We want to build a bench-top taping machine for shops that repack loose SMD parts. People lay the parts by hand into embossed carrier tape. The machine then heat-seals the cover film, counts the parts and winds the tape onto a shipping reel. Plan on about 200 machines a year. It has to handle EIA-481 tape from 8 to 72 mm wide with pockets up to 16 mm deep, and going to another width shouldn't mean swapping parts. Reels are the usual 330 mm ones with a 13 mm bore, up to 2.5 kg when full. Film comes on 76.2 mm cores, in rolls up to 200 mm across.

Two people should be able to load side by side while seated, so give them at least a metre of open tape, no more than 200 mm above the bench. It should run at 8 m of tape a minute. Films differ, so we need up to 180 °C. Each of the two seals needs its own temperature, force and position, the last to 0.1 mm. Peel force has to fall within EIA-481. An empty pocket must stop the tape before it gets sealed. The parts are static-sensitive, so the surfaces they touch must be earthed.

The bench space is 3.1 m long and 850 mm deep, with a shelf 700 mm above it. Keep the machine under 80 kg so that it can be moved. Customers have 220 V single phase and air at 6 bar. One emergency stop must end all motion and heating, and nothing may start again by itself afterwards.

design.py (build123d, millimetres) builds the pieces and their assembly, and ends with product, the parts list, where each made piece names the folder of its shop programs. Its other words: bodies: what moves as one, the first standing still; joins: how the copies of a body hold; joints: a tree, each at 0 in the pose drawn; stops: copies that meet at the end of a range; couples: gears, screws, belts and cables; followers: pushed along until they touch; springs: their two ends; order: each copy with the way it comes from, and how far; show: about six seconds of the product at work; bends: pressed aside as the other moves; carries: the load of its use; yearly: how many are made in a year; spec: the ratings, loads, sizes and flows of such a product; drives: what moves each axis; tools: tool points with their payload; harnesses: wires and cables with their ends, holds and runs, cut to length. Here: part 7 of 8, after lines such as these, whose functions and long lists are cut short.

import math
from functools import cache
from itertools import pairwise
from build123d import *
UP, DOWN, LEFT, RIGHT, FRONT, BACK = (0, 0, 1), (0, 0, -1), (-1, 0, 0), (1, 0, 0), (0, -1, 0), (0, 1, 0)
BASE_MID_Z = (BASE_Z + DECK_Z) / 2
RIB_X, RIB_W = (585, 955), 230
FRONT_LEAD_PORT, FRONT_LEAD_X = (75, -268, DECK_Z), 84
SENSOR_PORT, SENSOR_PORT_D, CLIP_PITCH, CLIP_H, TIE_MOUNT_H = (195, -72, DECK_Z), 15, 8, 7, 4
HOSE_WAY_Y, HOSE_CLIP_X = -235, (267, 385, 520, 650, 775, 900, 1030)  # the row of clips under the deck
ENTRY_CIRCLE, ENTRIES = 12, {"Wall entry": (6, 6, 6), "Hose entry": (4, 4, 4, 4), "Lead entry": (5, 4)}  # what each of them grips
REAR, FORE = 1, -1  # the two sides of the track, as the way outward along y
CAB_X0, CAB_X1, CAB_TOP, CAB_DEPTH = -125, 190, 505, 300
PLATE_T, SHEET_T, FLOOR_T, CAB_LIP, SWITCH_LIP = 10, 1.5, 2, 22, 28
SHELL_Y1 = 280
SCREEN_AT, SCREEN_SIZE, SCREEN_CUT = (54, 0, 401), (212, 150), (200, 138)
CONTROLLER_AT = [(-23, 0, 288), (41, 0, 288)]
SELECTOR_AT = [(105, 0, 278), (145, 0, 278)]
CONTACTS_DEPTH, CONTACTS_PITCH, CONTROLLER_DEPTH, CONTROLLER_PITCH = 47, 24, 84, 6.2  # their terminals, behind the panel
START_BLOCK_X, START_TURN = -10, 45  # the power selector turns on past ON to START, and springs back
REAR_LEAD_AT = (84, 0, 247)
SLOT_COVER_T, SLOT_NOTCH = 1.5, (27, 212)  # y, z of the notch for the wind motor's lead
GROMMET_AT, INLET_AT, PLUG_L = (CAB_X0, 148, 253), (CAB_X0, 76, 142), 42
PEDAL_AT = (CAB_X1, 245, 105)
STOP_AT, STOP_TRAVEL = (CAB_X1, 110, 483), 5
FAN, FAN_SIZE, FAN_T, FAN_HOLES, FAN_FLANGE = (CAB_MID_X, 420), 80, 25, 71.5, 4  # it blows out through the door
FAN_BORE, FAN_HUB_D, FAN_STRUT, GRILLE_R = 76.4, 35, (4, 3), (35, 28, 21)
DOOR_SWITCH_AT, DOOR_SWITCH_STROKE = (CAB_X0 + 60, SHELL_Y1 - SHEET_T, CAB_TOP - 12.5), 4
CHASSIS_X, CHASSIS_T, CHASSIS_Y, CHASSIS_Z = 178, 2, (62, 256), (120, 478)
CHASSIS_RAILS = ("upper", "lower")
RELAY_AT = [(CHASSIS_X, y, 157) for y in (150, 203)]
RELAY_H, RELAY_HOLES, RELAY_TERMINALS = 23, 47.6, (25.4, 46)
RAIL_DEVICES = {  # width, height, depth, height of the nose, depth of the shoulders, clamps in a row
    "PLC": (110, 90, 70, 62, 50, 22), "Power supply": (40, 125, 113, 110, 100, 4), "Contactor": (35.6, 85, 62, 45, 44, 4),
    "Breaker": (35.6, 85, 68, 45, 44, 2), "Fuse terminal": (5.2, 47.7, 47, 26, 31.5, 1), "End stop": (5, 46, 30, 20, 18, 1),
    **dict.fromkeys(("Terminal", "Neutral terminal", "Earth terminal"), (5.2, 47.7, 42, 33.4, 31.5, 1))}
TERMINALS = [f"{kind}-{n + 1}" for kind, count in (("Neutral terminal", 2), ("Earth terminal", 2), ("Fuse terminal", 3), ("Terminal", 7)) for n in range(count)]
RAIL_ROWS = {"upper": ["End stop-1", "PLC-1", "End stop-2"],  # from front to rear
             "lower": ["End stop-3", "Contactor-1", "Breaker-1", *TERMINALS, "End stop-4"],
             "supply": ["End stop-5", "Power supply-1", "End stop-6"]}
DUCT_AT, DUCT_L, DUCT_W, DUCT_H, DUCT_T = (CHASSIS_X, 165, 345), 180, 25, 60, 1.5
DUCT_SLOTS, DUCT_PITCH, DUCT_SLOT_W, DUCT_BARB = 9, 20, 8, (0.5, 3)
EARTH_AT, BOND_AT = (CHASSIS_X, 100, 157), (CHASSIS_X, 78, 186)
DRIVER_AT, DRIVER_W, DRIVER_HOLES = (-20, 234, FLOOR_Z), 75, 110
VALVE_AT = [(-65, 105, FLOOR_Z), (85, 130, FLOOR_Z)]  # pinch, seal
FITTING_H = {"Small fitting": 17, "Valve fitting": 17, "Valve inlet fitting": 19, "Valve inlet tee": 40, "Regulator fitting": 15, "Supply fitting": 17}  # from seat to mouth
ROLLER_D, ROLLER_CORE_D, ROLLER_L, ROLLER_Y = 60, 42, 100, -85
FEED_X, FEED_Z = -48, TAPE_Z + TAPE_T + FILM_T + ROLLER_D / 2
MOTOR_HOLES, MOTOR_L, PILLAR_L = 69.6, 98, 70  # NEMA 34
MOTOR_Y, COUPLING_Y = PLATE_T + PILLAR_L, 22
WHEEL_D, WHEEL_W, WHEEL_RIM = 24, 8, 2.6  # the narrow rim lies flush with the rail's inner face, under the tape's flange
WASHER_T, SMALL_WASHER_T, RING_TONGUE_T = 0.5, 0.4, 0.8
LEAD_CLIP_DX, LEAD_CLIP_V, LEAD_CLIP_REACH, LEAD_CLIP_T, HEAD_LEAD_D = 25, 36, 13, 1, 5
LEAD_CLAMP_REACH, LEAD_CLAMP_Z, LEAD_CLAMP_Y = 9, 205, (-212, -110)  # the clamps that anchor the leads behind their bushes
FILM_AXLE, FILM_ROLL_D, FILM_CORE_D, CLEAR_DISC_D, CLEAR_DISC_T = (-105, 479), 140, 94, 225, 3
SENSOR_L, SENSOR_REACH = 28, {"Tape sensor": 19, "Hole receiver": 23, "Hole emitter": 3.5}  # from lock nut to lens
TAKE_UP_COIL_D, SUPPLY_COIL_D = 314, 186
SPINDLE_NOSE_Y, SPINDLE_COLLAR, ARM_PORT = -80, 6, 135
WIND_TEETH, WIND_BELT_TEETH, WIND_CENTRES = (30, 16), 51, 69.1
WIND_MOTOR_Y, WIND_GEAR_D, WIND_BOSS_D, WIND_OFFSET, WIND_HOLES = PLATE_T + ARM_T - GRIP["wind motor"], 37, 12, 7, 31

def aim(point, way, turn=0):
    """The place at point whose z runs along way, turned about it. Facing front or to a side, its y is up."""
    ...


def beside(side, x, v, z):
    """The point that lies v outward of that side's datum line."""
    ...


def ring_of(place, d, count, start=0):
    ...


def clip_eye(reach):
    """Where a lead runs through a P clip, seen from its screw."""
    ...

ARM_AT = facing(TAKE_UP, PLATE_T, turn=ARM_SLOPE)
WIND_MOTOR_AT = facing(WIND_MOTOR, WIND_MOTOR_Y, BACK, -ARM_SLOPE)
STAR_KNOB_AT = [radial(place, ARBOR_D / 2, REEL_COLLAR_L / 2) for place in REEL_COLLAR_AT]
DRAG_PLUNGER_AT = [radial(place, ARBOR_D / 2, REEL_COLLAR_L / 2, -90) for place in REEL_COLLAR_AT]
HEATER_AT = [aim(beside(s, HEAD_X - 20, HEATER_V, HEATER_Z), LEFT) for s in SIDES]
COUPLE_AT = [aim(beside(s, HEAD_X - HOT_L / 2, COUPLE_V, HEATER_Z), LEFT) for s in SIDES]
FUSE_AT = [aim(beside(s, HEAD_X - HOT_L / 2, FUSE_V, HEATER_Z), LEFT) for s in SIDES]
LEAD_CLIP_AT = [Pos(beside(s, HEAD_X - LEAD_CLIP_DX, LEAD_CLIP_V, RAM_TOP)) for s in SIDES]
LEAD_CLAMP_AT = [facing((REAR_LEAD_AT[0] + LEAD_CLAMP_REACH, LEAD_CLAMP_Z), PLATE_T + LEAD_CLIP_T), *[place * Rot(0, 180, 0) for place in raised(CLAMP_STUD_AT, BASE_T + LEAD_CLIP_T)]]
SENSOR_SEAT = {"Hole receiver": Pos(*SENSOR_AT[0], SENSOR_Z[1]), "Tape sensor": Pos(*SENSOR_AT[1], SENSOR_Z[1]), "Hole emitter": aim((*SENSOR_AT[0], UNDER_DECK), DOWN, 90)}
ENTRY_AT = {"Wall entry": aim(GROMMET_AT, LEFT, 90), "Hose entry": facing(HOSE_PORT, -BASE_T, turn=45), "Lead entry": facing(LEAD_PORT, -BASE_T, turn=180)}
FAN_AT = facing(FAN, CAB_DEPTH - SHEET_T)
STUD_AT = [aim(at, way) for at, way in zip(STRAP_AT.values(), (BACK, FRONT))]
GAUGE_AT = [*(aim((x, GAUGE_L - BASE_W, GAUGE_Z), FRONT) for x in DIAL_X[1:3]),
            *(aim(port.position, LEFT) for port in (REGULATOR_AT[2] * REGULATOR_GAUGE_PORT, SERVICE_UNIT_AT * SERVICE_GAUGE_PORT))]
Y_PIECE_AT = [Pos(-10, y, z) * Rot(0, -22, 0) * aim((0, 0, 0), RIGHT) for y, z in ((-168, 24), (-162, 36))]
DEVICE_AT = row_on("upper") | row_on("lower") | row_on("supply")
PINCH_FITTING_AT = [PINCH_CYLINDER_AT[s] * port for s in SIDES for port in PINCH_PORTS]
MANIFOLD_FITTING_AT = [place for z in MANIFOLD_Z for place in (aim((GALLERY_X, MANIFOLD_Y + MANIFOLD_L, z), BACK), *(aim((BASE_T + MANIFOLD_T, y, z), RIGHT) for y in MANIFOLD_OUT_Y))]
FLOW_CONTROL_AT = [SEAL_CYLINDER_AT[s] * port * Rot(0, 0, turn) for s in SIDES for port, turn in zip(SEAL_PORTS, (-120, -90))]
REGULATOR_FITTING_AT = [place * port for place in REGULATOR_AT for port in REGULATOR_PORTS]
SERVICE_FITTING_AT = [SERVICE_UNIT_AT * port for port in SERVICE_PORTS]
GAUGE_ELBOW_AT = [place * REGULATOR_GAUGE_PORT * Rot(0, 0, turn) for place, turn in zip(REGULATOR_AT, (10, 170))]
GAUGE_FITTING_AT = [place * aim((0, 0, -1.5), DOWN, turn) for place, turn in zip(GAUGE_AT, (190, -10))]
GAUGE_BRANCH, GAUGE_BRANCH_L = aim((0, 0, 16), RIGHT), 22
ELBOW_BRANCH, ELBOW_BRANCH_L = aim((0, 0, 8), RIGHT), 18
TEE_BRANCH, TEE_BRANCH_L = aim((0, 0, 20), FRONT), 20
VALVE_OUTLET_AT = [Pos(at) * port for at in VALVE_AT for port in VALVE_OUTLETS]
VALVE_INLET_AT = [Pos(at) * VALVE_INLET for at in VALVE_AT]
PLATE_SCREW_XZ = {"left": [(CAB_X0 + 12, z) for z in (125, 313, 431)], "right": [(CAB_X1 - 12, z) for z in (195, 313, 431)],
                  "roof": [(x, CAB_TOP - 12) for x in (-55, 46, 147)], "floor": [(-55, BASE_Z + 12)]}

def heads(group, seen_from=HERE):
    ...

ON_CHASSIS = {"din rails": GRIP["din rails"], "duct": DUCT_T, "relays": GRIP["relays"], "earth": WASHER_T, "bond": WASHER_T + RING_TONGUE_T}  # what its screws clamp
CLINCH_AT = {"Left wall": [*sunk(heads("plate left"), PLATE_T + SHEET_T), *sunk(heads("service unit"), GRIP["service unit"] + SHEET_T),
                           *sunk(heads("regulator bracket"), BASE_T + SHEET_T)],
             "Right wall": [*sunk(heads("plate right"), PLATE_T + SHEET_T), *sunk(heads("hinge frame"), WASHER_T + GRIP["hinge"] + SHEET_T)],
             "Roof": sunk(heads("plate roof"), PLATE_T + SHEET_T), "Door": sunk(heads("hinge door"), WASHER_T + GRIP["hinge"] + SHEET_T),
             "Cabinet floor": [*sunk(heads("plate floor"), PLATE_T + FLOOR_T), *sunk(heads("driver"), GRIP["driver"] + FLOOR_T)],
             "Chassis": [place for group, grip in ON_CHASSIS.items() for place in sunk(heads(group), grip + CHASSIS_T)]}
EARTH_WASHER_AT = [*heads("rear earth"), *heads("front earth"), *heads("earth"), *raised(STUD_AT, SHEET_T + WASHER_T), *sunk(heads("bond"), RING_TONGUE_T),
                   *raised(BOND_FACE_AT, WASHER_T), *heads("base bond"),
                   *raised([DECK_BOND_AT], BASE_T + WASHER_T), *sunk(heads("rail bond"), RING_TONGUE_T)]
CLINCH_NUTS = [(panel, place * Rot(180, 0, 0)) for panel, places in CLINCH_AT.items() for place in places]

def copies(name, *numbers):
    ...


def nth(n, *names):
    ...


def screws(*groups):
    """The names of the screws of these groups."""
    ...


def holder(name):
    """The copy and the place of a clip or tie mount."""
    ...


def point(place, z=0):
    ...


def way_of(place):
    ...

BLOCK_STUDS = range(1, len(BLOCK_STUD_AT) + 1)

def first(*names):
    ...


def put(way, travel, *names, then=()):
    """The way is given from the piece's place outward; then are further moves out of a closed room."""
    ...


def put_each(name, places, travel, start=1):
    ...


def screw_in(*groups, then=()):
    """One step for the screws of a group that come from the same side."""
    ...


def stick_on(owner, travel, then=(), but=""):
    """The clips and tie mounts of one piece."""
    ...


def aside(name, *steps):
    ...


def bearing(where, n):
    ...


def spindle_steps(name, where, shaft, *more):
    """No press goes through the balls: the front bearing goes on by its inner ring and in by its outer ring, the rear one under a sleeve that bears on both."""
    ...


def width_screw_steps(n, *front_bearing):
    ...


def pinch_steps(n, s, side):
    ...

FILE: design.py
def head_steps(n, s, side):
    pair, out, inside = (2 * n - 1, 2 * n), (0, s, 0), (0, -s, 0)
    return [aside(f"{side} hot block", first(f"Heater block-{n}"), put(inside, 10, f"Blade pin-{n}"), put(inside, 10, f"Sealing blade-{n}"), *screw_in(f"{side} blade"),
                  put(LEFT, 50, *nth(n, "Cartridge heater", "Thermal fuse", "Thermocouple")), put(out, 10, f"Earth lock washer-{n}"), *screw_in(f"{side} heater", f"{side} fuse", f"{side} earth")),
            aside(f"{side} ram", first(f"Seal ram-{n}"), put(UP, 50, *copies("Ram post", *pair)), put(DOWN, 20, f"Heat barrier-{n}"), put(DOWN, 20, f"@{side} hot block"),
                  put(UP, 10, f"Lead clip-{n}", *copies("Heater lock washer", *pair)), *screw_in(f"{side} heater block", f"{side} lead clip"),
                  put(UP, 20, *copies("Guard standoff", *pair))),
            aside(f"{side} mount", first(f"Head mount-{n}"), put(inside, 80, *nth(n, "Long slide pin", "Short slide pin"))),
            aside(f"{side} cylinder", first(*nth(n, "Seal cylinder", "Seal rod")), put(UP, 15, f"Pull rod-{n}")),
            aside(f"{side} head", first(f"{side.title()} head slide-1"), put(inside, 15, f"Slide bush-{pair[0]}"), put(out, 15, f"Slide bush-{pair[1]}"),
                  put(UP, 30, *copies("Ball bush", *pair)), put(DOWN, 50, f"@{side} cylinder"), put(inside, 10, f"Anvil-{n}"),
                  *screw_in(f"{side} cylinder", f"{side} anvil"), put(out, 40, *nth(n, "Micrometer sleeve", "Micrometer spindle")),
                  *screw_in(f"{side} micrometer"), put(inside, 80, f"@{side} mount"), put(out, 50, f"Slide spring-{n}"), put(out, 40, *copies("Spring nut", *pair)),
                  put(UP, 40, f"Lift spring-{n}"), put(UP, 50, f"@{side} ram"), *screw_in(f"{side} pull"),
                  put(UP, 10, f"Heat guard-{n}"), *screw_in(f"{side} guard")),
            put(UP, 130, f"@{side} head"),
            *[put(out, travel, screw, then=then) for screw, travel, then in zip(screws(f"{side} mount"), (62, 28), ([(0, 0, 3), (-80, 0, 0)], [(60, 0, 0)]))],
            *[put(RIGHT, 5, name, then=[(0, 0, -90)]) for name in copies("Flow control", *pair)]]


def valve_steps(n, inlet):
    pair = (2 * n - 1, 2 * n)
    return [aside(f"valve {n}", first(f"Solenoid valve-{n}"), put(FRONT, 15, *copies("Valve fitting", *pair)), put(BACK, 40, inlet), put(BACK, 40, *copies("Exhaust elbow", *pair)),
                  *stick_on(f"Solenoid valve-{n}", 10)),
            put(DOWN, 15, *copies("Exhaust grommet", *pair)), put(UP, 30, f"@valve {n}"), put(DOWN, 15, *copies("Silencer", *pair))]


def regulator_steps(n, fitting, start):
    return aside(f"regulator {n}", first(*nth(n, "Regulator", "Regulator knob")), *put_each(fitting, REGULATOR_FITTING_AT[2 * n - 2:2 * n], 15, start),
                 *put_each("Gauge elbow", GAUGE_ELBOW_AT[n - 1:n], 15, n))


def gauge(n):
    return put(GAUGE_AT[n - 1], 50, *nth(n, "Gauge case", "Gauge dial", "Gauge pointer"))


FROM_BELOW, THROUGH_DOOR = [(0, 0, -80)], [(0, 250, 0)]
UNDER_ROOF = [(0, 0, -45), *THROUGH_DOOR]
ORDER = [
    first("Base-1"), put(LEFT, 600, "Base rib-1"), put(RIGHT, 600, "Base rib-2"), put(RIGHT, 400, "Right foot bar-1"),
    put(UP, 20, *copies("Guide pad", 1, 2, 3, 4)), put(UP, 20, *copies("Block stud", *BLOCK_STUDS), *copies("Clamp stud", 1, 2)), put(DOWN, 20, "Earth stud-4"), put(LEFT, 20, "Left end plate-1"), put(RIGHT, 20, "Right end plate-1"),
    put(BACK, 20, "Front plate-1"), put(FRONT, 30, "Earth lock washer-9", then=FROM_BELOW), *screw_in("plate to base", "base bond", then=[(0, -10, 0), *FROM_BELOW]),
    *stick_on("Front plate-1", 25), put(FRONT, 20, "Lead bush-1"), put(BACK, 20, "Lead clamp-1"), *screw_in("lead clamp"),
    put(DOWN, 80, *copies("Lead clamp", 2, 3)), put(DOWN, 80, *copies("Clamp nut", 1, 2)),
    put(FRONT, 25, "Hose entry-1", "Lead entry-1", then=FROM_BELOW), put(UP, 10, *nth(1, "Deck bush", "Sensor bush")), put(DOWN, 80, "Hole emitter-1", holder("emitter")[0]),
    put(RIGHT, 20, "Arm block-1"), *screw_in("arm block"), put(UP, 30, "Rear rail-1"), *screw_in("rear rail"),
    aside("front block", first("Screw block-2"), put(BACK, 20, "Screw bush-2")), *width_screw_steps(1, put(FRONT, 30, "@front block")),
    *width_screw_steps(2, put(FRONT, 30, *nth(1, "Gearbox case", "Gearbox input", "Gearbox output")), *screw_in("gearbox output")), {"put": ["Width belt-1"], "in_place": "threaded"},
    *[put(DOWN, 80, *copies(name, *BLOCK_STUDS)) for name in ("Block washer", "Block nut")],
    put(RIGHT, 240, "Crank shaft-1"), *screw_in("gearbox input", then=FROM_BELOW), aside("crank bearing", first("Crank block-1"), put(LEFT, 15, "Crank bush-1")),
    put(RIGHT, 50, "@crank bearing"), *screw_in("crank block"), put(FRONT, 20, "Width lock screw-1"),
    put(RIGHT, 20, "Width knob-1"), *screw_in("width knob"), put(RIGHT, 15, "Handle pin-1", "Handle grip-1"), put(UP, 30, "Width rule-1"),
    aside("idler", first(*screws("idler")), *[put(FRONT, 30, *names) for names in (bearing("Idler", 2), bearing("Idler", 1), ["Idler shim-1"], ["Idler hanger-1"], ["Idler shim-2"], ["Idler nut-1"])]),
    put(FRONT, 25, "@idler", then=FROM_BELOW), *screw_in("idler hanger"),
    aside("manifold", first("Air manifold-1"), *put_each("Small fitting", MANIFOLD_FITTING_AT, 10, 5)), put(DOWN, 70, "@manifold"), *screw_in("manifold"),
    regulator_steps(1, "Regulator fitting", 1), regulator_steps(2, "Regulator fitting", 3),
    *[put(BACK, 65, f"@regulator {n}", then=FROM_BELOW) for n in (1, 2)], put(FRONT, 50, *copies("Regulator ring", 1, 2)), *stick_on("Base-1", 80, but="emitter"),
    gauge(1), gauge(2), put(BACK, 40, *copies("Gauge clamp", 1, 2)), put(BACK, 20, *copies("Gauge fitting", 1, 2)),
    aside("foot bar", first("Left foot bar-1"), *stick_on("Left foot bar-1", 20)),
    *[aside(f"foot {n}", first(f"Levelling foot-{n}"), put(UP, 25, f"Foot nut-{n}")) for n in (3, 4)],
    *[put(DOWN, 30, group) for group in ("@foot 3", "@foot 4", "@foot bar")], *screw_in("foot bar"),
    *[put(UP, 8, *copies("Foot bar nut", *pair), then=[(0, i * 18, 0), (50, 0, 0), *FROM_BELOW]) for i, pair in ((1, (1, 3)), (-1, (2, 4)))],
    put(DOWN, 30, *copies("Levelling foot", 1, 2)), put(UP, 15, "Foot nut-1", then=[(50, 0, 0), *FROM_BELOW]), put(UP, 20, "Foot nut-2"),
    put(UP, 20, *copies("Guide rail", 1, 2, 3, 4), *copies("Guide carriage", 1, 2, 3, 4)),
    *[put(UP, 20, *screws("guides")[k::6]) for k in (0, 1, 2)],
    *[{**put(UP, 20, *screws("guides")[k::6]), "aside": {carriage: [0, -70, 0] for carriage in copies("Guide carriage", 1, 2, 3, 4)}} for k in (3, 4, 5)],
    put(UP, 20, *copies("Table glide", 1, 2, 3)), *screw_in("glides"),
    put(UP, 30, *copies("Rear bearer", 1, 2, 3)), *screw_in("rear bearers"),
    aside("front rail", first("Front rail-1"), put(FRONT, 20, *copies("Front bearer", 1, 2, 3)), *screw_in("front bearers")),
    put(UP, 40, "@front rail"), *screw_in("carriages", "head carriage", "width nuts"), put(UP, 10, "Guide strip-1"), *screw_in("guide strip"),
    put(FRONT, 10, "Earth lock washer-11"), *screw_in("rail bond"), put(UP, 10, "Earth lock washer-10"), put(UP, 20, "Earth nut-5"),
    *pinch_steps(1, REAR, "rear"), *pinch_steps(2, FORE, "front"), put(FRONT, 20, *copies("Y piece", 1, 2)),
    *spindle_steps("feed head", "Feed", "Feed shaft-1", put(BACK, 30, "Feed circlip-1"), put(BACK, 30, "Feed coupling-1")),
    put(BACK, 200, "@feed head"), *screw_in("feed housing"), put(BACK, 60, *copies("Motor pillar", 1, 2, 3, 4)), *screw_in("pillars"),
    put(BACK, 50, "Feed motor-1", "Feed motor shaft-1"), *screw_in("feed motor"), *stick_on("Feed motor-1", 10),
    aside("roller", first("Roller core-1"), put(FRONT, 130, "Roller tyre-1")), put(FRONT, 250, "@roller"), *screw_in("roller"),
    *head_steps(1, REAR, "rear"), *head_steps(2, FORE, "front"),
    aside("shoe on screw", first("Film screw-1"), put(BACK, 35, "Film shoe-1")),
    aside("film guide", first("Film post-1"), put(BACK, 130, "Laying rod-1"), put(FRONT, 130, "@shoe on screw"),
          put(FRONT, 140, "Film cheek-1"), put(FRONT, 50, "Cheek rod-1"), *screw_in("film cheek"), put(FRONT, 70, "Film end block-1"),
          *screw_in("laying rod"), put(FRONT, 50, "Film knob-1"), *screw_in("film knob"), put(UP, 30, "Film lock screw-1")),
    aside("sensors", first("Sensor bracket-1"), put(UP, 30, *nth(1, "Tape sensor", "Hole receiver")), put(DOWN, 20, "Sensor nut-1")),
    put(UP, 90, "@film guide"), *screw_in("film post"), put(UP, 40, "@sensors"), *screw_in("sensor bracket"),

    put(UP, 20, "Rear table-1", "Front table-1"), *screw_in("rear table", "rear table bearers", "front table", "front table bearers"),
    put(BACK, 10, "Earth lock washer-7"), put(BACK, 20, "Earth nut-3"),
    put(FRONT, 50, "Touch panel-1", "Touch screen-1"), put(UP, 10, *copies("Touch panel clamp", 1, 2)), put(DOWN, 5, *copies("Touch panel clamp", 3, 4)),
    *[step for n in (1, 2) for step in (put(FRONT, 100, *nth(n, "Temperature controller", "Controller display")), put(BACK, 90, f"Controller clamp-{n}"))],
    put(FRONT, 30, *nth(1, "Selector head", "Selector handle")), put(BACK, 30, "Selector contacts-1"), *stick_on("Touch panel-1", 10),
    put(FRONT, 30, *nth(1, "Power selector head", "Power selector handle")), put(BACK, 30, *nth(1, "Power selector contacts", "Start contacts")),
    *spindle_steps("take-up head", "Take-up", "Take-up spindle-1"), aside("clutch pulley", first("Clutch pulley-1"), put(BACK, 20, "Clutch bush-1")),
    aside("take-up arm", first("Take-up arm-1"), put(FRONT, 20, "Lead bush-2"), *stick_on("Take-up arm-1", 10),
          put(FRONT, 90, "@take-up head"), *screw_in("take-up housing"), put(FRONT, 40, "Wind motor-1", "Wind motor shaft-1"), *screw_in("wind motor"),
          put(BACK, 80, "Clutch hub-1"), *screw_in("clutch"), put(BACK, 30, "Wind pulley-1"), *screw_in("wind pulley"),
          *[put(BACK, 70, name) for name in ("Friction felt-1", "@clutch pulley", "Friction felt-2", "Pressure disc-1", "Clutch spring-1", "Clutch cup-1", "Clutch nut-1")],
          {"put": ["Wind belt-1"], "in_place": "threaded"}, put(BACK, 90, "Belt guard-1"), *screw_in("belt guard"),
          put(FRONT, 200, "Back flange-1"), *screw_in("back flange"), put(FRONT, 15, "Drive pin-1")),
    *[aside(panel, first(f"{panel}-1"), *[put(place, 5, f"Clinch nut-{n}") for n, (owner, place) in enumerate(CLINCH_NUTS, 1) if owner == panel]) for panel in CLINCH_AT],
    aside("shell", first("@Cabinet floor"), put(DOWN, 5, *copies("Valve clinch nut", 1, 2, 3, 4)), put(LEFT, 40, "@Left wall"), put(RIGHT, 40, "@Right wall"), put(UP, 40, "@Roof"),
          put(RIGHT, 15, *copies("Chassis standoff", 1, 2, 3, 4), "Earth stud-3"), put(FRONT, 15, "Earth stud-1"), put(LEFT, 15, *copies("Rail stud", 1, 2)),
          put(RIGHT, 5, *copies("Inlet clinch nut", 1, 2)), put(LEFT, 30, "Earth lock washer-8"), put(LEFT, 30, "Earth nut-4")),
    put(UP, 14, "@shell", then=[(0, 300, 0)]), *screw_in(*[f"plate {edge}" for edge in PLATE_SCREW_XZ]), *screw_in("cabinet floor", then=[(0, 0, 20), (0, 300, 0)]),
    put(ARM_AT * aim((0, 0, 0), LEFT), 50, "@take-up arm"), *screw_in("take-up arm"),
    put(RIGHT, 24, "Slot cover-1", then=THROUGH_DOOR), *stick_on("Left wall-1", 30), *stick_on("Right wall-1", 30), *stick_on("Cabinet floor-1", 40), *stick_on("Roof-1", 35, THROUGH_DOOR),
    put(LEFT, 40, "Mains inlet-1"), *screw_in("mains inlet"), put(LEFT, 10, "Wall entry-1"), put(RIGHT, 20, "Pedal socket-1"), put(LEFT, 15, "Pedal socket nut-1"),
    *valve_steps(1, "Valve inlet fitting-1"), *valve_steps(2, "Valve inlet tee-1"), *screw_in("valves"), put(UP, 30, "Stepper driver-1"), *screw_in("driver", then=[(0, 0, 30), *THROUGH_DOOR]),
    aside("switchgear", first("@Chassis"), put(RIGHT, 5, *copies("Board clinch nut", 1, 2, 3, 4)),
          put(LEFT, 20, *nth(1, "Upper DIN rail", "Lower DIN rail", "Wire duct"), *copies("Solid state relay", 1, 2), *copies("Board standoff", 1, 2, 3, 4)),
          put(LEFT, 20, "Interface board-1", *copies("Earth lock washer", 3, 6)), *screw_in(*ON_CHASSIS, "board"),
          *[put(FRONT, 180, device) for rail in CHASSIS_RAILS for device in reversed(RAIL_ROWS[rail])], *stick_on("Contactor-1", 10), *stick_on("PLC-1", 10)),
    put(BACK, 15, "@switchgear", then=[(-25, 0, -5), *THROUGH_DOOR]), *screw_in("chassis", then=[(-15, 0, 0), *THROUGH_DOOR]),
    aside("supply", first("Supply DIN rail-1"), *[put(FRONT, 100, device) for device in reversed(RAIL_ROWS["supply"])]),
    put(RIGHT, 30, "@supply", then=THROUGH_DOOR), put(RIGHT, 130, *copies("Rail nut", 1, 2), then=THROUGH_DOOR),
    put(RIGHT, 20, "Stop button body-1", "Stop button head-1"), put(LEFT, 110, "Stop button ring-1", then=UNDER_ROOF),
    put(FRONT, 30, "Door switch-1", "Door switch plunger-1", then=UNDER_ROOF), put(BACK, 25, "Door switch nut-1", "Earth lock washer-4"), put(BACK, 15, "Earth nut-1"),
    put(LEFT, 80, "Stop button contacts-1", then=UNDER_ROOF), put(LEFT, 5, "Duct cover-1", then=THROUGH_DOOR),
    aside("locked door", first("@Door"), put(BACK, 15, "Earth stud-2"), put(FRONT, 15, "Earth lock washer-5"), put(FRONT, 15, "Earth nut-2"),
          put(BACK, 40, "Lock barrel-1", "Lock plug-1"), put(FRONT, 30, "Lock nut-1"), put(FRONT, 10, "Lock cam-1"), *screw_in("lock cam"),
          put(FRONT, 30, "Fan frame-1", "Fan rotor-1"), *screw_in("fan"), *stick_on("Door-1", 30),
          *[put(FRONT, 7, *copies("Fan nut", *pair), then=[(i * 15, 0, 0), (0, -30, 0)]) for i, pair in ((-1, (1, 2)), (1, (3, 4)))]),
    put(RIGHT, 12, "@locked door", then=[(0, 40, 0)]),
    *[put(RIGHT, 15, *nth(n, "Hinge frame leaf", "Hinge door leaf")) for n in (1, 2)], put(RIGHT, 15, *copies("Hinge lock washer", *range(1, 9))), *screw_in("hinge frame", "hinge door"),
    put(LEFT, 20, "Service unit-1", "Drip dome-1", *copies("Service bowl", 1, 2)), *screw_in("service unit"), put(UP, 50, "Regulator ring-4"),
    *put_each("Supply fitting", SERVICE_FITTING_AT, 15, 3), gauge(4),
    put(LEFT, 20, "Regulator bracket-1"), *screw_in("regulator bracket"), regulator_steps(3, "Supply fitting", 1), put(DOWN, 50, "@regulator 3"), put(UP, 50, "Regulator ring-3"), gauge(3),
    put(BACK, 20, "Supply strut-1"), *screw_in("strut"), put(FRONT, 20, "Supply link-1"), *screw_in("elbow"),
    put(FRONT, 20, *copies("Rod stud", 1, 2)), put(FRONT, 20, *nth(1, "Supply axle", "Entry rod", "Film axle", "Upper rod")),
    put(FRONT, 130, "Film collar-1"), *screw_in("collar"),
    put(FRONT, 200, *copies("Brake disc", 1, 2)), *screw_in("brakes"), put(FRONT, 200, *copies("Friction felt", 3, 4)),
    *[aside(name, first(core), {"put": [wound], "in_place": "wound"})
      for name, core, wound in (("full reel", "Take-up reel-1", "Take-up coil-1"), ("empty tape", "Supply reel-1", "Supply coil-1"))],
    aside("film", first("Film core-1", "Film roll-1")), aside("front disc", first("Film retainer-1"), put(BACK, 10, "Clear disc-2")),
    *[put(FRONT, 200, name) for name in ("@full reel", "@empty tape", "Film hub-1", "Clear disc-1", "@film", "@front disc")],
    put(FRONT, 150, *copies("Reel retainer", 1, 2)),
    *[aside(f"collar {n}", first(f"Reel collar-{n}"), put(BACK, 20, f"Retainer spring-{n}"), put(place, 15, f"Drag plunger-{n}")) for n, place in enumerate(DRAG_PLUNGER_AT, 1)],
    *[put(FRONT, 150, f"@collar {n}") for n in (1, 2, 3)],
    *[put(place, 20, *nth(n, "Star knob", "Star knob stud")) for n, place in enumerate(STAR_KNOB_AT, 1)],
    {"put": ["Carrier tape-1"], "in_place": "threaded"}, {"put": ["Cover film-1"], "in_place": "threaded"}, put(LEFT, 30, "Mains plug-1"),
]


def mouth(copy, place, branch_l=None):
    """The end of a hose in a push-in fitting that stands on this place, or in its branch."""
    return {"on": copy, "by": "fitting", "at": point(place, FITTING_H[copy.split("-")[0]] if branch_l is None else branch_l), "out": way_of(place)}


def elbow_mouth(copy, place):
    return mouth(copy, place * ELBOW_BRANCH, ELBOW_BRANCH_L)


def small_mouth(n):
    return mouth(f"Small fitting-{n}", (PINCH_FITTING_AT + MANIFOLD_FITTING_AT)[n - 1])


def valve_mouth(n):
    return mouth(f"Valve fitting-{n}", VALVE_OUTLET_AT[n - 1])


def regulator_mouth(n):
    return mouth(f"Regulator fitting-{n}", REGULATOR_FITTING_AT[n - 1])


def flow_mouth(n):
    return elbow_mouth(f"Flow control-{n}", FLOW_CONTROL_AT[n - 1])


def y_mouth(n, leg=0):
    return mouth(f"Y piece-{n}", Y_PIECE_AT[n - 1] * aim((5 * leg, 0, 0), DOWN if leg else UP), 0 if leg else 36)


def clipped(name, way):
    copy, clip = holder(name)
    place = clip * aim((0, CLIP_PITCH * (way - 2.5), CLIP_H), RIGHT)
    return {"by": copy, "at": point(place), "along": way_of(place)}


def along_deck(way, start, end):
    """One way of the deck's clips from start to end, with the lengths between them."""
    step, via = 1 if end > start else -1, [clipped(f"deck {start}", way)]
    for n in range(start, end, step):
        a, b = sorted((HOSE_CLIP_X[n - 1], HOSE_CLIP_X[n - 1 + step]))
        dips = [(x, via[0]["at"][1], BASE_MID_Z + 14) for x in RIB_X if a < x < b]  # through a rib's window
        via += [b - a + 1 + 2 * len(dips), *dips, clipped(f"deck {n + step}", way)]
    return via


def gripped(entry, hole):
    place = ring_of(ENTRY_AT[entry] * Pos(0, 0, -1.5), ENTRY_CIRCLE, len(ENTRIES[entry]))[hole - 1]
    return {"by": f"{entry}-1", "at": point(place), "along": way_of(place)}


def tied(name, d):
    copy, mount = holder(name)
    place = mount * aim((0, 0, TIE_MOUNT_H + d / 2 + 0.2), RIGHT)
    return {"tie": copy, "at": point(place), "along": way_of(place)}


def ties(d, *names):
    return {name: tied(name, d) for name in names}


def clamped(n):
    eye = LEAD_CLAMP_AT[n - 1] * clip_eye(LEAD_CLAMP_REACH)
    return {"by": f"Lead clamp-{n}", "at": point(eye), "along": way_of(eye)}


def hose(name, d, start, end, *via):
    """via lists free lengths, points and clips in turn."""
    run = [stop.get("by") or stop["tie"] if isinstance(stop, dict) else stop for stop in via]
    return {"name": name, "ends": {"a": start, "b": end}, "holds": {key: stop for key, stop in zip(run, via) if isinstance(stop, dict)}, "runs": [["a", *run, "b"]],
            "cables": [{"kind": f"PU hose {d} mm", "d": d, "colour": "blue", "from": "a", "to": "b"}]}


def through(place, before, behind):
    return point(place, before), point(place, -behind)


HOSES = [
    hose("Supply hose", 6, mouth("Supply fitting-4", SERVICE_FITTING_AT[1]), mouth("Valve inlet tee-1", VALVE_INLET_AT[1]),
         185, (-157, 155, 365), (-158, 162, 287), gripped("Wall entry", 2), 340, (-90, 172, 254), (-30, 210, 225), (60, 235, 130), (85, 215, 98)),
    hose("Pinch regulator inlet hose", 6, mouth("Supply fitting-1", REGULATOR_FITTING_AT[4]), mouth("Valve inlet tee-1", VALVE_INLET_AT[1] * TEE_BRANCH, TEE_BRANCH_L),
         115, (-157, 143, 322), (-155, 149, 282), gripped("Wall entry", 1), 300, (-80, 152, 262), (-10, 160, 256), (70, 163, 180)),
    hose("Pinch regulator outlet hose", 6, mouth("Supply fitting-2", REGULATOR_FITTING_AT[5]), mouth("Valve inlet fitting-1", VALVE_INLET_AT[0]),
         225, (-148, 20, 360), (-138, 45, 402), (-133, 100, 395), tied("regulator", 6), 120, (-152, 138, 278), gripped("Wall entry", 3),
         118, (-98, 160, 244), (-85, 183, 228), tied("motor", 6), 128, (-67, 184, 125), (-65, 165, 100)),
    hose("Pinch closing hose", 4, valve_mouth(1), y_mouth(1), 80, clipped("floor", 1), 100, (28, 41, 106), gripped("Hose entry", 3), 102, (38, -45, 101), clipped("foot bar", 3),
         140, (42, -132, 92), (60, -153, 76), (52, -167, 52)),
    hose("Pinch opening hose", 4, valve_mouth(2), y_mouth(2), 55, clipped("floor", 2), 112, (35, 47, 106), gripped("Hose entry", 4), 102, (46, -45, 101), clipped("foot bar", 4),
         120, (48, -123, 91), (61, -142, 79), (52, -159, 62)),
    hose("Rear pinch opening hose", 4, small_mouth(1), y_mouth(2, 1), 108, (-42, -135, 32)),
    hose("Rear pinch closing hose", 4, small_mouth(2), y_mouth(1, 1), 146, (-68, -142, 22)),
    hose("Front pinch opening hose", 4, small_mouth(3), y_mouth(2, -1), 92, (-42, -155, 36)),
    hose("Front pinch closing hose", 4, small_mouth(4), y_mouth(1, -1), 132, (-68, -162, 22)),
    hose("Seal press hose", 4, valve_mouth(3), {**small_mouth(5), "after": "@manifold"}, 115, gripped("Hose entry", 2), 110, (28, -45, 113), clipped("foot bar", 1), 116),
    hose("Seal lift hose", 4, valve_mouth(4), {**small_mouth(8), "after": "@manifold"}, 120, gripped("Hose entry", 1), 110, (36, -45, 113), clipped("foot bar", 2), 110),
    hose("Rear regulator hose", 4, small_mouth(7), regulator_mouth(1), 142, (80, -255, 120), (120, -267, 127), clipped("window", 4), 100, *along_deck(4, 1, 3),
         130, (556, -242, 126), (570, -256, 106), (555, -274, 108)),
    hose("Front regulator hose", 4, small_mouth(6), regulator_mouth(3), 144, (80, -245, 120), (120, -259, 127), clipped("window", 3), 100, *along_deck(3, 1, 7),
         145, (1085, -238, 130), (1115, -256, 115)),
    hose("Rear press hose", 4, regulator_mouth(2), flow_mouth(1), 105, (425, -248, 120), *along_deck(1, 2, 1), 132, (230, -225, 139), (196, -224, 139), tied("rear press", 4),
         145, (172, -125, 122), (140, -98, 112)),
    hose("Front press hose", 4, regulator_mouth(4), flow_mouth(3), 135, (RIB_X[1], -245, 116), *along_deck(2, 6, 1), 190, (215, -230, 122), (150, -212, 105)),
    hose("Rear lift hose", 4, small_mouth(9), flow_mouth(2), 235, (95, -190, 95), (122, -110, 78)),
    hose("Front lift hose", 4, small_mouth(10), flow_mouth(4), 180, (85, -232, 92), (118, -195, 72)),
    *[hose(f"{side} gauge hose", 4, elbow_mouth(f"Gauge elbow-{n}", GAUGE_ELBOW_AT[n - 1]), mouth(f"Gauge fitting-{n}", GAUGE_FITTING_AT[n - 1] * GAUGE_BRANCH, GAUGE_BRANCH_L), 150)
      for n, side in ((1, "Rear"), (2, "Front"))],
]


def wire_end(copy, by, place, **more):
    return {"on": copy, "by": by, "at": point(place), "out": way_of(place), **more}


TOP, BOTTOM = 1, -1


def clamps(copy, edge, count=1, skip=0):
    """So many clamps on the top or bottom of a rail device, counted from its left."""
    w, h, _, _, shoulder, poles = RAIL_DEVICES[copy.split("-")[0]]
    place = DEVICE_AT[copy] * aim((w * ((skip + count / 2) / poles - 0.5), edge * h / 2, shoulder - 12), (0, edge, 0))
    return wire_end(copy, "ferrule", place, pitch=round(w / poles, 2), row=way_of(DEVICE_AT[copy] * aim((0, 0, 0), RIGHT)))


def field_side(n):
    return clamps(TERMINALS[n - 1], BOTTOM)


def controller_screws(n, u, z, out=BACK):
    x, _, mid = CONTROLLER_AT[n - 1]
    return wire_end(f"Temperature controller-{n}", "screw", aim((x + u, CONTROLLER_DEPTH + (0 if out == BACK else 1.2), mid + z), out), pitch=CONTROLLER_PITCH, row=list(UP))


def relay_screws(n, side, edge, **more):
    across, along = RELAY_TERMINALS
    return wire_end(f"Solid state relay-{n}", "screw", aim(RELAY_AT[n - 1], LEFT) * Pos(side * across / 2, edge * along / 2, RELAY_H), **more)


def driver_screws(u, pitch, **more):
    return wire_end("Stepper driver-1", "ferrule", Pos(DRIVER_AT) * aim((u, -DRIVER_W / 2, 19), FRONT), pitch=pitch, row=list(RIGHT), **more)


def selector_screws(copy, n, u=0):
    """They are tightened while the front plate still stands free; for service a block unclips from its collar."""
    return wire_end(copy, "ferrule", aim(SELECTOR_AT[n - 1], BACK) * Pos(u, 0, CONTACTS_DEPTH), pitch=CONTACTS_PITCH, row=list(UP), after="Start contacts-1")


def sensor_lead(name):
    return wire_end(f"{name}-1", "lead", SENSOR_SEAT[name] * Pos(0, 0, SENSOR_L - SENSOR_REACH[name]), pitch=1.1, row=list(RIGHT))


def chain(net, size, amps, *pins):
    """The wires that loop a net from pin to pin."""
    return [[net, a, b, size, amps] for a, b in zip(pins, pins[1:])]


def breakout(at, along):
    return {"at": list(at), "along": list(along)}


def duct_slot(n):
    """Where wires branch off in the duct, at its nth slot from the front."""
    return breakout((CHASSIS_X - DUCT_H / 2, DUCT_AT[1] + DUCT_PITCH * (n - (DUCT_SLOTS + 1) / 2), DUCT_AT[2]), BACK)


def head_lead(n, s, side, fan, tails, *way, **holds):
    """Heater, thermocouple and earth of one head, in a white glass sleeve that is clamped to the ram; the earth's tail has the most slack. They part at fan, in the cabinet."""
    controller, (to_input, to_rail, to_relay, to_neutral, to_earth), eye = 3 - n, tails, LEAD_CLIP_AT[n - 1] * clip_eye(LEAD_CLIP_REACH)
    return {"name": f"{side.title()} head lead",
            "ends": {"heater": wire_end(f"Cartridge heater-{n}", "lead", HEATER_AT[n - 1] * Pos(0, 0, 6), pitch=2, row=list(UP)),
                     "fuse": wire_end(f"Thermal fuse-{n}", "lead", FUSE_AT[n - 1] * Pos(0, 0, 2), pitch=2, row=list(UP)),
                     "couple": wire_end(f"Thermocouple-{n}", "lead", COUPLE_AT[n - 1] * Pos(0, 0, 5), pitch=1.2, row=list(UP)),
                     "block": {"on": f"Earth lock washer-{n}", "by": "ring M4", "at": point(heads(f"{side} earth")[0]), "out": [-0.94, 0, 0.34], "row": [0, s, 0],
                               "after": f"Earth lock washer-{n}"},
                     "input": controller_screws(controller, -16, -12.4),
                     "relay": relay_screws(n, 1, TOP),
                     "neutral": field_side(n), "earth": field_side(n + 2)},
            "holds": {"head": {"by": f"Lead clip-{n}", "at": point(eye), "along": [0, s, 0]},
                      "fan": breakout(fan, BACK), "rail": breakout((126, 133 + 12 * n, 196 - 8 * n), BACK), **holds},
            "runs": [*[{"via": [end, length, "head"], "cover": "white sleeve"} for end, length in (("heater", 35), ("fuse", 31))],
                     ["couple", 45, "head"], ["block", 60, beside(s, 78, 27, 201), beside(s, 68, 18, 207), "head"],
                     {"via": ["head", *way, "fan"], "cover": "white sleeve"},
                     ["fan", to_input, "input"], ["fan", to_rail, "rail"], ["rail", to_relay, "relay"], ["rail", to_neutral, "neutral"], ["rail", to_earth, "earth"]],
            "wires": [[f"H{n}", "relay.1", "fuse.1", "0.75 mm2 PTFE brown", 0.5], [f"F{n}", "fuse.2", "heater.1", "0.75 mm2 PTFE brown", 0.5],
                      ["N", "neutral.1", "heater.2", "0.75 mm2 PTFE blue", 0.5], ["PE", "earth.1", "block.1", "0.75 mm2 PTFE green-yellow"]],
            "cables": [{"kind": "2x0.14 screened twisted type K thermocouple flex cable, PTFE", "d": 2, "from": "input", "to": "couple",
                        "cores": [[f"TC{n}+", "1", "1", "green"], [f"TC{n}-", "2", "2", "white"]]}]}


LIVE, NEUTRAL, EARTH = "0.75 mm2 brown", "0.75 mm2 blue", "0.75 mm2 green-yellow"
PLUS, MINUS, SIGNAL = "AWG22 red", "AWG22 black", "AWG24 white"
SENSOR_TERMINALS = {"plus": 5, "hole plus": 6, "zero": 9, "hole zero": 10, "x0": 13, "x1": 14}
PLC_CLAMPS = {"link": (2, 18), "plc": (2, 14), "inputs": (4, 9), "outputs": (4, 5), "pulses": (2, 2)}  # each group stands over a slot of the duct, from the front

# Supplies: 220 V 1.6 A from the inlet through the 4 A breaker and the contactor; 24 V 5 A from the rail supply; air at 6 bar from the service unit.
# Heaters, 220 V 0.45 A each: relays 1 and 2, switched by the controllers, through the head leads with thermocouple and earth.
# Feed motor, 4.2 A a phase: stepper driver, feed motor lead. Wind motor, 24 V 0.35 A: interface board, wind motor lead.
# Each controller's alarm contact lies ahead of its relay; a thermal fuse in each block, in series with its heater, opens at 257 C whatever the controller does.
# A controller's mains screws: 1 alarm contact, 2 its common, 3 live, 4 neutral. Clamp 4 of the PLC's inputs and of its outputs is their common, on +24 V.
# The driver's signal clamps: 1 step, 2 its return, 3 direction, 4 its return.
# Earth runs from the inlet to the chassis, and on by its own wires to supply, heater blocks, base, shell and door, and from the base to the front rail.
# Each clamp of an earth terminal takes one wire, and the rail joins the two terminals. Elsewhere, two wires of one size that share a clamp are crimped in one twin ferrule.
# Door switch, emergency stop and power selector feed the contactor's coil in series: each stops every drive and lets the valves lift the blades.
# The contactor holds itself by its third pole: after a stop, an opened door or a power cut it stays off until the selector is turned to START.
# Valves, 24 V 0.1 A each: interface board, control loom. Hole beam and pocket sensor: PLC inputs, sensor lead. Fan, 24 V 0.1 A: always on, fan lead.
# Pedal: PLC input, control loom; the pedal stands apart, and the line ends at its socket.
# Rail terminals from the front: 1, 2 N; 3, 4 PE; 5 to 7 +24 V, fused at 1 A, and 9 to 11 GND, for pocket sensor with emitter, receiver, and fan; 8, 12 wind motor; 13, 14 sensor signals.
LEADS = [
    head_lead(1, REAR, "rear", (84, 60, 195), (135, 115, 31, 75, 85), 155, (74, -38, 230), *through(aim(REAR_LEAD_AT, FRONT), 8, 16), "anchor", 72, anchor=clamped(1)),
    head_lead(2, FORE, "front", (66, 60, 215), (150, 137, 47, 75, 80), 230, (68, -205, 222), (70, -250, 208), (74, -268, 178), *through(Pos(FRONT_LEAD_PORT), 6, 8), "anchor",
              103, (80, -161, 139), "guide", 120, (80, -50, 130), "entry", 105, (75, 32, 145), "front lead", 68, anchor=clamped(2), guide=clamped(3), entry=gripped("Lead entry", 1), **ties(5, "front lead")),
    {"name": "Feed motor lead",
     "ends": {"motor": wire_end("Feed motor-1", "lead", aim((FEED_X, MOTOR_Y + MOTOR_L - 10, FEED_Z - 43), DOWN), pitch=2.4, row=list(RIGHT)),
              "driver": driver_screws(30, 5.08)},
     "runs": [{"via": ["motor", 102, (-25, 162, 120), "driver"], "cover": "sleeve"}],
     "wires": [[net, f"motor.{k}", f"driver.{k}", f"0.75 mm2 {colour}", 4.2] for k, (net, colour) in enumerate((("A+", "black"), ("A-", "green"), ("B+", "red"), ("B-", "blue")), 1)]},
    {"name": "Wind motor lead",
     "ends": {"motor": wire_end("Wind motor-1", "solder", WIND_MOTOR_AT * aim((WIND_OFFSET, 0, -63.3), DOWN),
                                pins={str(k): point(WIND_MOTOR_AT * Pos(WIND_OFFSET, u), -63.3) for k, u in ((1, -12), (2, 12))}),
              "plus": field_side(8), "minus": field_side(12)},
     "holds": {"can": {"tie": "Wind motor-1", "at": point(ARM_AT * Pos(WIND_CENTRES + 26.5, 0), 42), "along": list(BACK)},
               **ties(3.8, "arm 1", "arm 2", "left wall 1", "left wall 2"), "fan": breakout((115, 235, 205), RIGHT)},
     "runs": [{"via": ["motor", 62, "can", 146, *through(ARM_AT * Pos(ARM_PORT, 0), 8, 16), "arm 1", 138, "arm 2", 150, (CAB_X0, *SLOT_NOTCH), (-108, 38, 232), "left wall 1", 138, "left wall 2",
                       280, (0, 255, 235), "fan"], "cover": "sleeve"}, ["fan", 55, "plus"], ["fan", 55, "minus"]],
     "wires": [["VLOAD", "plus.1", "motor.1", "AWG22 red", 0.35], ["WIND", "minus.1", "motor.2", "AWG22 black", 0.35]]},
    {"name": "Sensor lead",
     "ends": {"hole": sensor_lead("Hole receiver"), "pocket": sensor_lead("Tape sensor"), "beam": sensor_lead("Hole emitter"),
              **{name: field_side(n) for name, n in SENSOR_TERMINALS.items()}},
     "holds": {"join": breakout((228, -76, 205), (-0.6, 0.2, -0.8)), **ties(4, "sensors", "valve"), **ties(2, "emitter"),
               "entry": gripped("Lead entry", 2), "fan": breakout((105, 215, 185), (0.7, 0, 0.7))},
     "runs": [["hole", 58, "join"], ["pocket", 62, "join"], ["beam", 90, (262, -98, 112), (264, -84, 132), "emitter", 115, (182, -82, 138), "sensors"],
              {"via": ["join", 130, *through(Pos(SENSOR_PORT), 8, 10), "sensors", 85, (125, -35, 128), "entry", 135, "valve", 130, (100, 190, 145), "fan"], "cover": "grey sleeve"},
              *[["fan", 78, end] for end in SENSOR_TERMINALS]],
     "wires": [*chain("+24V", "AWG26 brown", 0.05, "pocket.1", "plus.1", "beam.1"), *chain("GND", "AWG26 blue", 0.05, "pocket.2", "zero.1", "beam.2"),
               *chain("+24V", "AWG26 brown", 0.05, "hole plus.1", "hole.1"), *chain("GND", "AWG26 blue", 0.05, "hole zero.1", "hole.2"),
               *chain("X0", "AWG26 black", 0.03, "x0.1", "hole.3"), *chain("X1", "AWG26 black", 0.03, "x1.1", "pocket.3")]},
    {"name": "Fan lead",
     "ends": {"fan": wire_end("Fan frame-1", "lead", FAN_AT * aim((0, -FAN_SIZE / 2, FAN_STRUT[1]), FRONT), pitch=1.5, row=list(RIGHT)), "plus": field_side(7), "zero": field_side(11)},
     "holds": {**ties(3.7, "door 1", "door 2", "door post"), "fork": breakout((158, 245, 198), FRONT)},
     "runs": [{"via": ["fan", 41, "door 1", 108, "door 2", 102, (150, 290, 240), "door post", 80, (163, 285, 193), (152, 268, 194), "fork"], "cover": "sleeve"},
              ["fork", 55, "plus"], ["fork", 42, "zero"]],
     "wires": [*chain("+24V", PLUS, 0.1, "plus.1", "fan.1"), *chain("GND", MINUS, 0.1, "zero.1", "fan.2")]},
    {"name": "Mains loom", "after": "Earth nut-1",
     "ends": {"inlet": wire_end("Mains inlet-1", "spade 4.8", aim(INLET_AT, RIGHT) * Pos(0, 0, 32), pitch=7, row=list(BACK)),
              "stud": {"on": "Earth lock washer-3", "by": "ring M4", "at": point(heads("earth")[0]), "out": list(FRONT), "row": list(LEFT)},
              "breaker in": clamps("Breaker-1", BOTTOM, 2), "breaker out": clamps("Breaker-1", TOP, 2),
              "contactor in": clamps("Contactor-1", TOP, 3), "coil": clamps("Contactor-1", TOP, 1, 3), "contactor out": clamps("Contactor-1", BOTTOM, 4), "supply": clamps("Power supply-1", BOTTOM, 3),
              "door": wire_end("Door switch-1", "ferrule", aim(DOOR_SWITCH_AT, FRONT) * Pos(14, 0, 24), pitch=16, row=list(RIGHT)),
              "stop": wire_end("Stop button contacts-1", "ferrule", aim(STOP_AT, LEFT) * Pos(0, 0, CONTACTS_DEPTH), pitch=CONTACTS_PITCH, row=list(BACK)),
              "heat": selector_screws("Selector contacts-1", 1), "power": selector_screws("Power selector contacts-1", 2), "start": selector_screws("Start contacts-1", 2, START_BLOCK_X),
              "c1": controller_screws(1, 16, CONTROLLER_PITCH), "c2": controller_screws(2, 19, CONTROLLER_PITCH, RIGHT),
              **{f"r{n}": relay_screws(n, -1, TOP) for n in (1, 2)},
              **{f"x{n}": clamps(TERMINALS[n - 1], TOP) for n in (1, 2, 3, 4)}},
     "holds": {**ties(5.6, "floor 1", "floor 2", "PLC side", "roof 1", "roof 2"), **ties(8, "selectors", "contactor side"), "above": breakout((105, 186, 478), UP),
               "corner": breakout((160, 45, 140), UP), "under": breakout((125, 100, 168), BACK), "low": breakout((112, 152, 188), BACK), "top": breakout((112, 152, 322), BACK),
               "panel": breakout((125, 72, 255), UP), "controllers": breakout((88, 80, 299), LEFT)},
     "runs": [*[{"via": via, "cover": "sleeve"} for via in (["inlet", 105, (-48, 36, 115), "floor 1", 140, "floor 2", 95, (165, 32, 105), "corner"], ["corner", 95, "selectors", 75, "panel"],
                                                           ["corner", 80, "under"], ["under", 63, "low"], ["under", 100, "contactor side", 90, "top"], ["top", 150, (20, 162, 318), "supply"],
                                                           ["top", 111, (103, 176, 348), "PLC side", 60, "above"], ["above", 54, "roof 2", 62, "roof 1", 80, "door"],
                                                           ["above", 125, (95, 130, 487), "stop"])],
              ["corner", 53, "stud"], ["low", 42, "breaker in"], ["low", 54, "contactor out"], ["low", 44, "r1"], ["low", 86, "r2"],
              ["top", 34, "breaker out"], ["top", 43, "contactor in"], ["top", 60, "coil"], ["top", 65, "x1"], ["top", 70, "x2"], ["top", 70, "x3"], ["top", 75, "x4"],
              ["panel", 41, "heat"], ["panel", 41, "power"], ["panel", 38, "start"], ["panel", 65, "controllers"],
              ["controllers", 28, "c2"], ["controllers", 135, (50, 82, 322), (10, 105, 315), "c1"]],
     "wires": [*chain("L", LIVE, 1.6, "inlet.1", "breaker in.2"), *chain("N0", NEUTRAL, 1.6, "inlet.3", "breaker in.1"),
               *chain("PE", EARTH, 0, "inlet.2", "stud.1", "x3.1"), *chain("PE", EARTH, 0, "x4.1", "supply.3"),
               *chain("L1", LIVE, 1.6, "contactor in.2", "breaker out.2", "door.1"), *chain("N1", NEUTRAL, 1.6, "contactor in.1", "breaker out.1", "contactor out.4"),
               *chain("SHUT", LIVE, 0.02, "door.2", "stop.1"), *chain("RUN", LIVE, 0.02, "stop.2", "power.1"), *chain("ON", LIVE, 0.02, "start.2", "power.2", "contactor out.3"),
               *chain("COIL", LIVE, 0.02, "start.1", "coil.1", "contactor in.3"),
               *chain("L2", LIVE, 1.6, "supply.2", "contactor out.2", "heat.1"),
               *chain("N", NEUTRAL, 1.6, "supply.1", "x2.1", "x1.1", "contactor out.1", "c2.4", "c1.4"), *chain("L3", LIVE, 1, "c1.3", "c2.3", "heat.2", "c2.2", "c1.2"),
               *chain("L4", LIVE, 0.5, "c2.1", "r1.1"), *chain("L5", LIVE, 0.5, "c1.1", "r2.1")]},
    {"name": "Door earth strap",
     "ends": {name: {"on": f"Earth stud-{n}", "by": "ring M4", "at": point(STUD_AT[n - 1], SHEET_T + WASHER_T), "out": list(DOWN), "row": way_of(STUD_AT[n - 1])}
              for n, name in ((1, "shell"), (2, "door"))},
     "runs": [["shell", 170, (CAB_X1 - 35, SHELL_Y1 + 10, 300), "door"]],
     "wires": chain("PE", "1.5 mm2 flex green-yellow", 0, "shell.1", "door.1")},
    {"name": "Frame earth strap",
     "ends": {name: {"on": f"Earth lock washer-{n}", "by": "ring M4", "at": point(EARTH_WASHER_AT[n - 1]), "out": list(out), "row": way_of(EARTH_WASHER_AT[n - 1])}
              for n, name, out in ((6, "chassis", FRONT), (7, "base", UP), (8, "shell", DOWN))},
     "holds": {"fork": breakout((175, 43, BOND_AT[2]), FRONT)},
     "runs": [["chassis", 25, "fork"], ["fork", 65, "base"], ["fork", 48, "shell"]],
     "wires": chain("PE", "1.5 mm2 flex green-yellow", 0, "base.1", "chassis.1", "shell.1")},
    {"name": "Track earth strap",  # its loop lies under the front table, and rolls as the width is set
     "ends": {name: {"on": f"Earth lock washer-{n}", "by": "ring M4", "at": point(EARTH_WASHER_AT[n - 1]), "out": list(LEFT), "row": way_of(EARTH_WASHER_AT[n - 1])}
              for n, name in ((10, "base"), (11, "rail"))},
     "runs": [["rail", 150, (1399, -185, 160), "base"]],
     "wires": chain("PE", "1.5 mm2 flex green-yellow", 0, "base.1", "rail.1")},
    {"name": "Mains cord",  # it runs on for 2 m to a wall plug
     "ends": {"plug": wire_end("Mains plug-1", "mould", aim(INLET_AT, LEFT) * Pos(0, 0, PLUG_L)),
              "mains": {"by": "open", "at": [CAB_X0 - PLUG_L - 22, INLET_AT[1], INLET_AT[2] - 6], "out": [0.87, 0, 0.5]}},
     "runs": [["plug", 23, "mains"]],
     "cables": [{"kind": "3x0.75 mains cable", "d": 5.7, "colour": "black", "from": "mains", "to": "plug", "amps": 1.6}]},
    {"name": "Control loom", "after": "Stop button contacts-1",
     "ends": {"supply": clamps("Power supply-1", TOP, 4), **{name: clamps("PLC-1", BOTTOM, *group) for name, group in PLC_CLAMPS.items()},
              "screen": wire_end("Touch panel-1", "ferrule", aim(SCREEN_AT, FRONT) * aim((75, -56, -44), DOWN), pitch=5.08, row=list(RIGHT)),
              "j1": {"board": "Interface board-1", "ref": "J1"}, "j2": {"board": "Interface board-1", "ref": "J2"},
              "driver": driver_screws(9, 5.08), "steps": driver_screws(-22, 3.81, after="Stepper driver-1"),
              "pedal": wire_end("Pedal socket-1", "solder", aim(PEDAL_AT, LEFT) * Pos(0, 0, 10), pitch=4, row=list(BACK)),
              **{f"v{n}": wire_end(f"Solenoid valve-{n}", "screw", Pos(VALVE_AT[n - 1]) * aim((55, 36, 9), BACK), pitch=3, row=list(RIGHT)) for n in (1, 2)},
              **{f"x{n}": clamps(TERMINALS[n - 1], TOP) for n in range(5, 15)}},
     "holds": {**{f"slot {n}": duct_slot(n) for n in (1, 2, 3, 4, 5, 7, 8)}, **ties(8, "right wall 1", "right wall 2"), "roof": tied("supply", 5.6), "panel": tied("screen", 5.6),
               "row": breakout((CHASSIS_X - 28, 225, 322), DOWN), "floor": breakout((145, 225, 115), FRONT), "middle": breakout((40, 168, 118), LEFT)},
     "runs": [*[{"via": [f"slot {a}", DUCT_PITCH * (b - a), f"slot {b}"], "in": "Wire duct-1"} for a, b in pairwise((1, 2, 3, 4, 5, 7, 8))],
              *[[f"slot {n}", 32, name] for n, name in enumerate(PLC_CLAMPS, 1)],
              ["slot 1", 130, (135, 67, 345), (100, 60, 360), "panel", 150, "roof", 80, "supply"], {"via": ["slot 1", 45, "screen"], "cover": "twisted"},
              ["slot 7", 128, (138, 205, 380), (133, 212, 435), "j2"], ["slot 8", 38, "j1"], ["slot 8", 24, "row"], *[["row", 42, f"x{n}"] for n in range(5, 15)],
              *[{"via": via, "cover": "spiral"} for via in (["slot 8", 95, (160, 264, 342), "right wall 1", 90, "right wall 2", 125, (160, 258, 160), "floor"], ["floor", 125, (85, 188, 118), "middle"])],
              ["floor", 44, "pedal"], ["floor", 65, "v2"], ["middle", 70, "v1"], ["middle", 70, "driver"], ["middle", 100, "steps"]],
     "wires": [*chain("+24V", "0.75 mm2 red", 3, "supply.1", "driver.2"), *chain("GND", "0.75 mm2 black", 3, "supply.4", "driver.1"),
               *chain("+24V", PLUS, 1.6, "screen.1", "outputs.4", "inputs.4", "plc.1", "supply.2", "x5.1", "x6.1", "x7.1", "j1.1"),
               *chain("GND", MINUS, 1.6, "plc.2", "screen.2", "supply.3", "x9.1", "x10.1", "x11.1", "j1.5"), *chain("GND", MINUS, 0.05, "plc.2", "steps.2", "pedal.2", "steps.4"),
               *[wire for net, a, b in (("A", "link.1", "screen.3"), ("B", "link.2", "screen.4"), ("X0", "inputs.1", "x13.1"), ("X1", "inputs.2", "x14.1"), ("X2", "inputs.3", "pedal.1"),
                                        ("STEP", "pulses.1", "steps.1"), ("DIR", "pulses.2", "steps.3"),
                                        ("PINCH_ON", "outputs.1", "j1.2"), ("SEAL_ON", "outputs.2", "j1.3"), ("WIND_ON", "outputs.3", "j1.4")) for wire in chain(net, SIGNAL, 0.02, a, b)],
               *[wire for k, (net, plus, minus, amps) in enumerate((("PINCH", "v1.1", "v1.2", 0.1), ("SEAL", "v2.1", "v2.2", 0.1), ("WIND", "x8.1", "x12.1", 0.35)))
                 for wire in chain("VLOAD", PLUS, amps, f"j2.{2 * k + 1}", plus) + chain(net, MINUS, amps, f"j2.{2 * k + 2}", minus)]]},
    *[{"name": f"Relay lead {n}",
       "ends": {"pulse": controller_screws(3 - n, -16, 12.4), "relay": relay_screws(n, 0, BOTTOM, pitch=RELAY_TERMINALS[0], row=list(BACK))},
       "runs": [{"via": ["pulse", length, (x, 135, 280), (100, RELAY_AT[n - 1][1] - 5, 145), "relay"], "cover": "sleeve"}],
       "wires": [*chain(f"P{n}+", PLUS, 0.02, "pulse.1", "relay.1"), *chain(f"P{n}-", MINUS, 0.02, "pulse.2", "relay.2")]} for n, length, x in ((1, 270, 28), (2, 335, -25))],
]

def feeding(length):
    """Where roller, wheels and reels stand after so much tape."""
    turn = 360 * length / math.pi
    return {"feed": turn / ROLLER_D, "take-up": turn / TAKE_UP_COIL_D, "supply": turn / SUPPLY_COIL_D, "film": turn / FILM_ROLL_D,
            "rear wheel": -turn / WHEEL_D, "front wheel": turn / WHEEL_D}
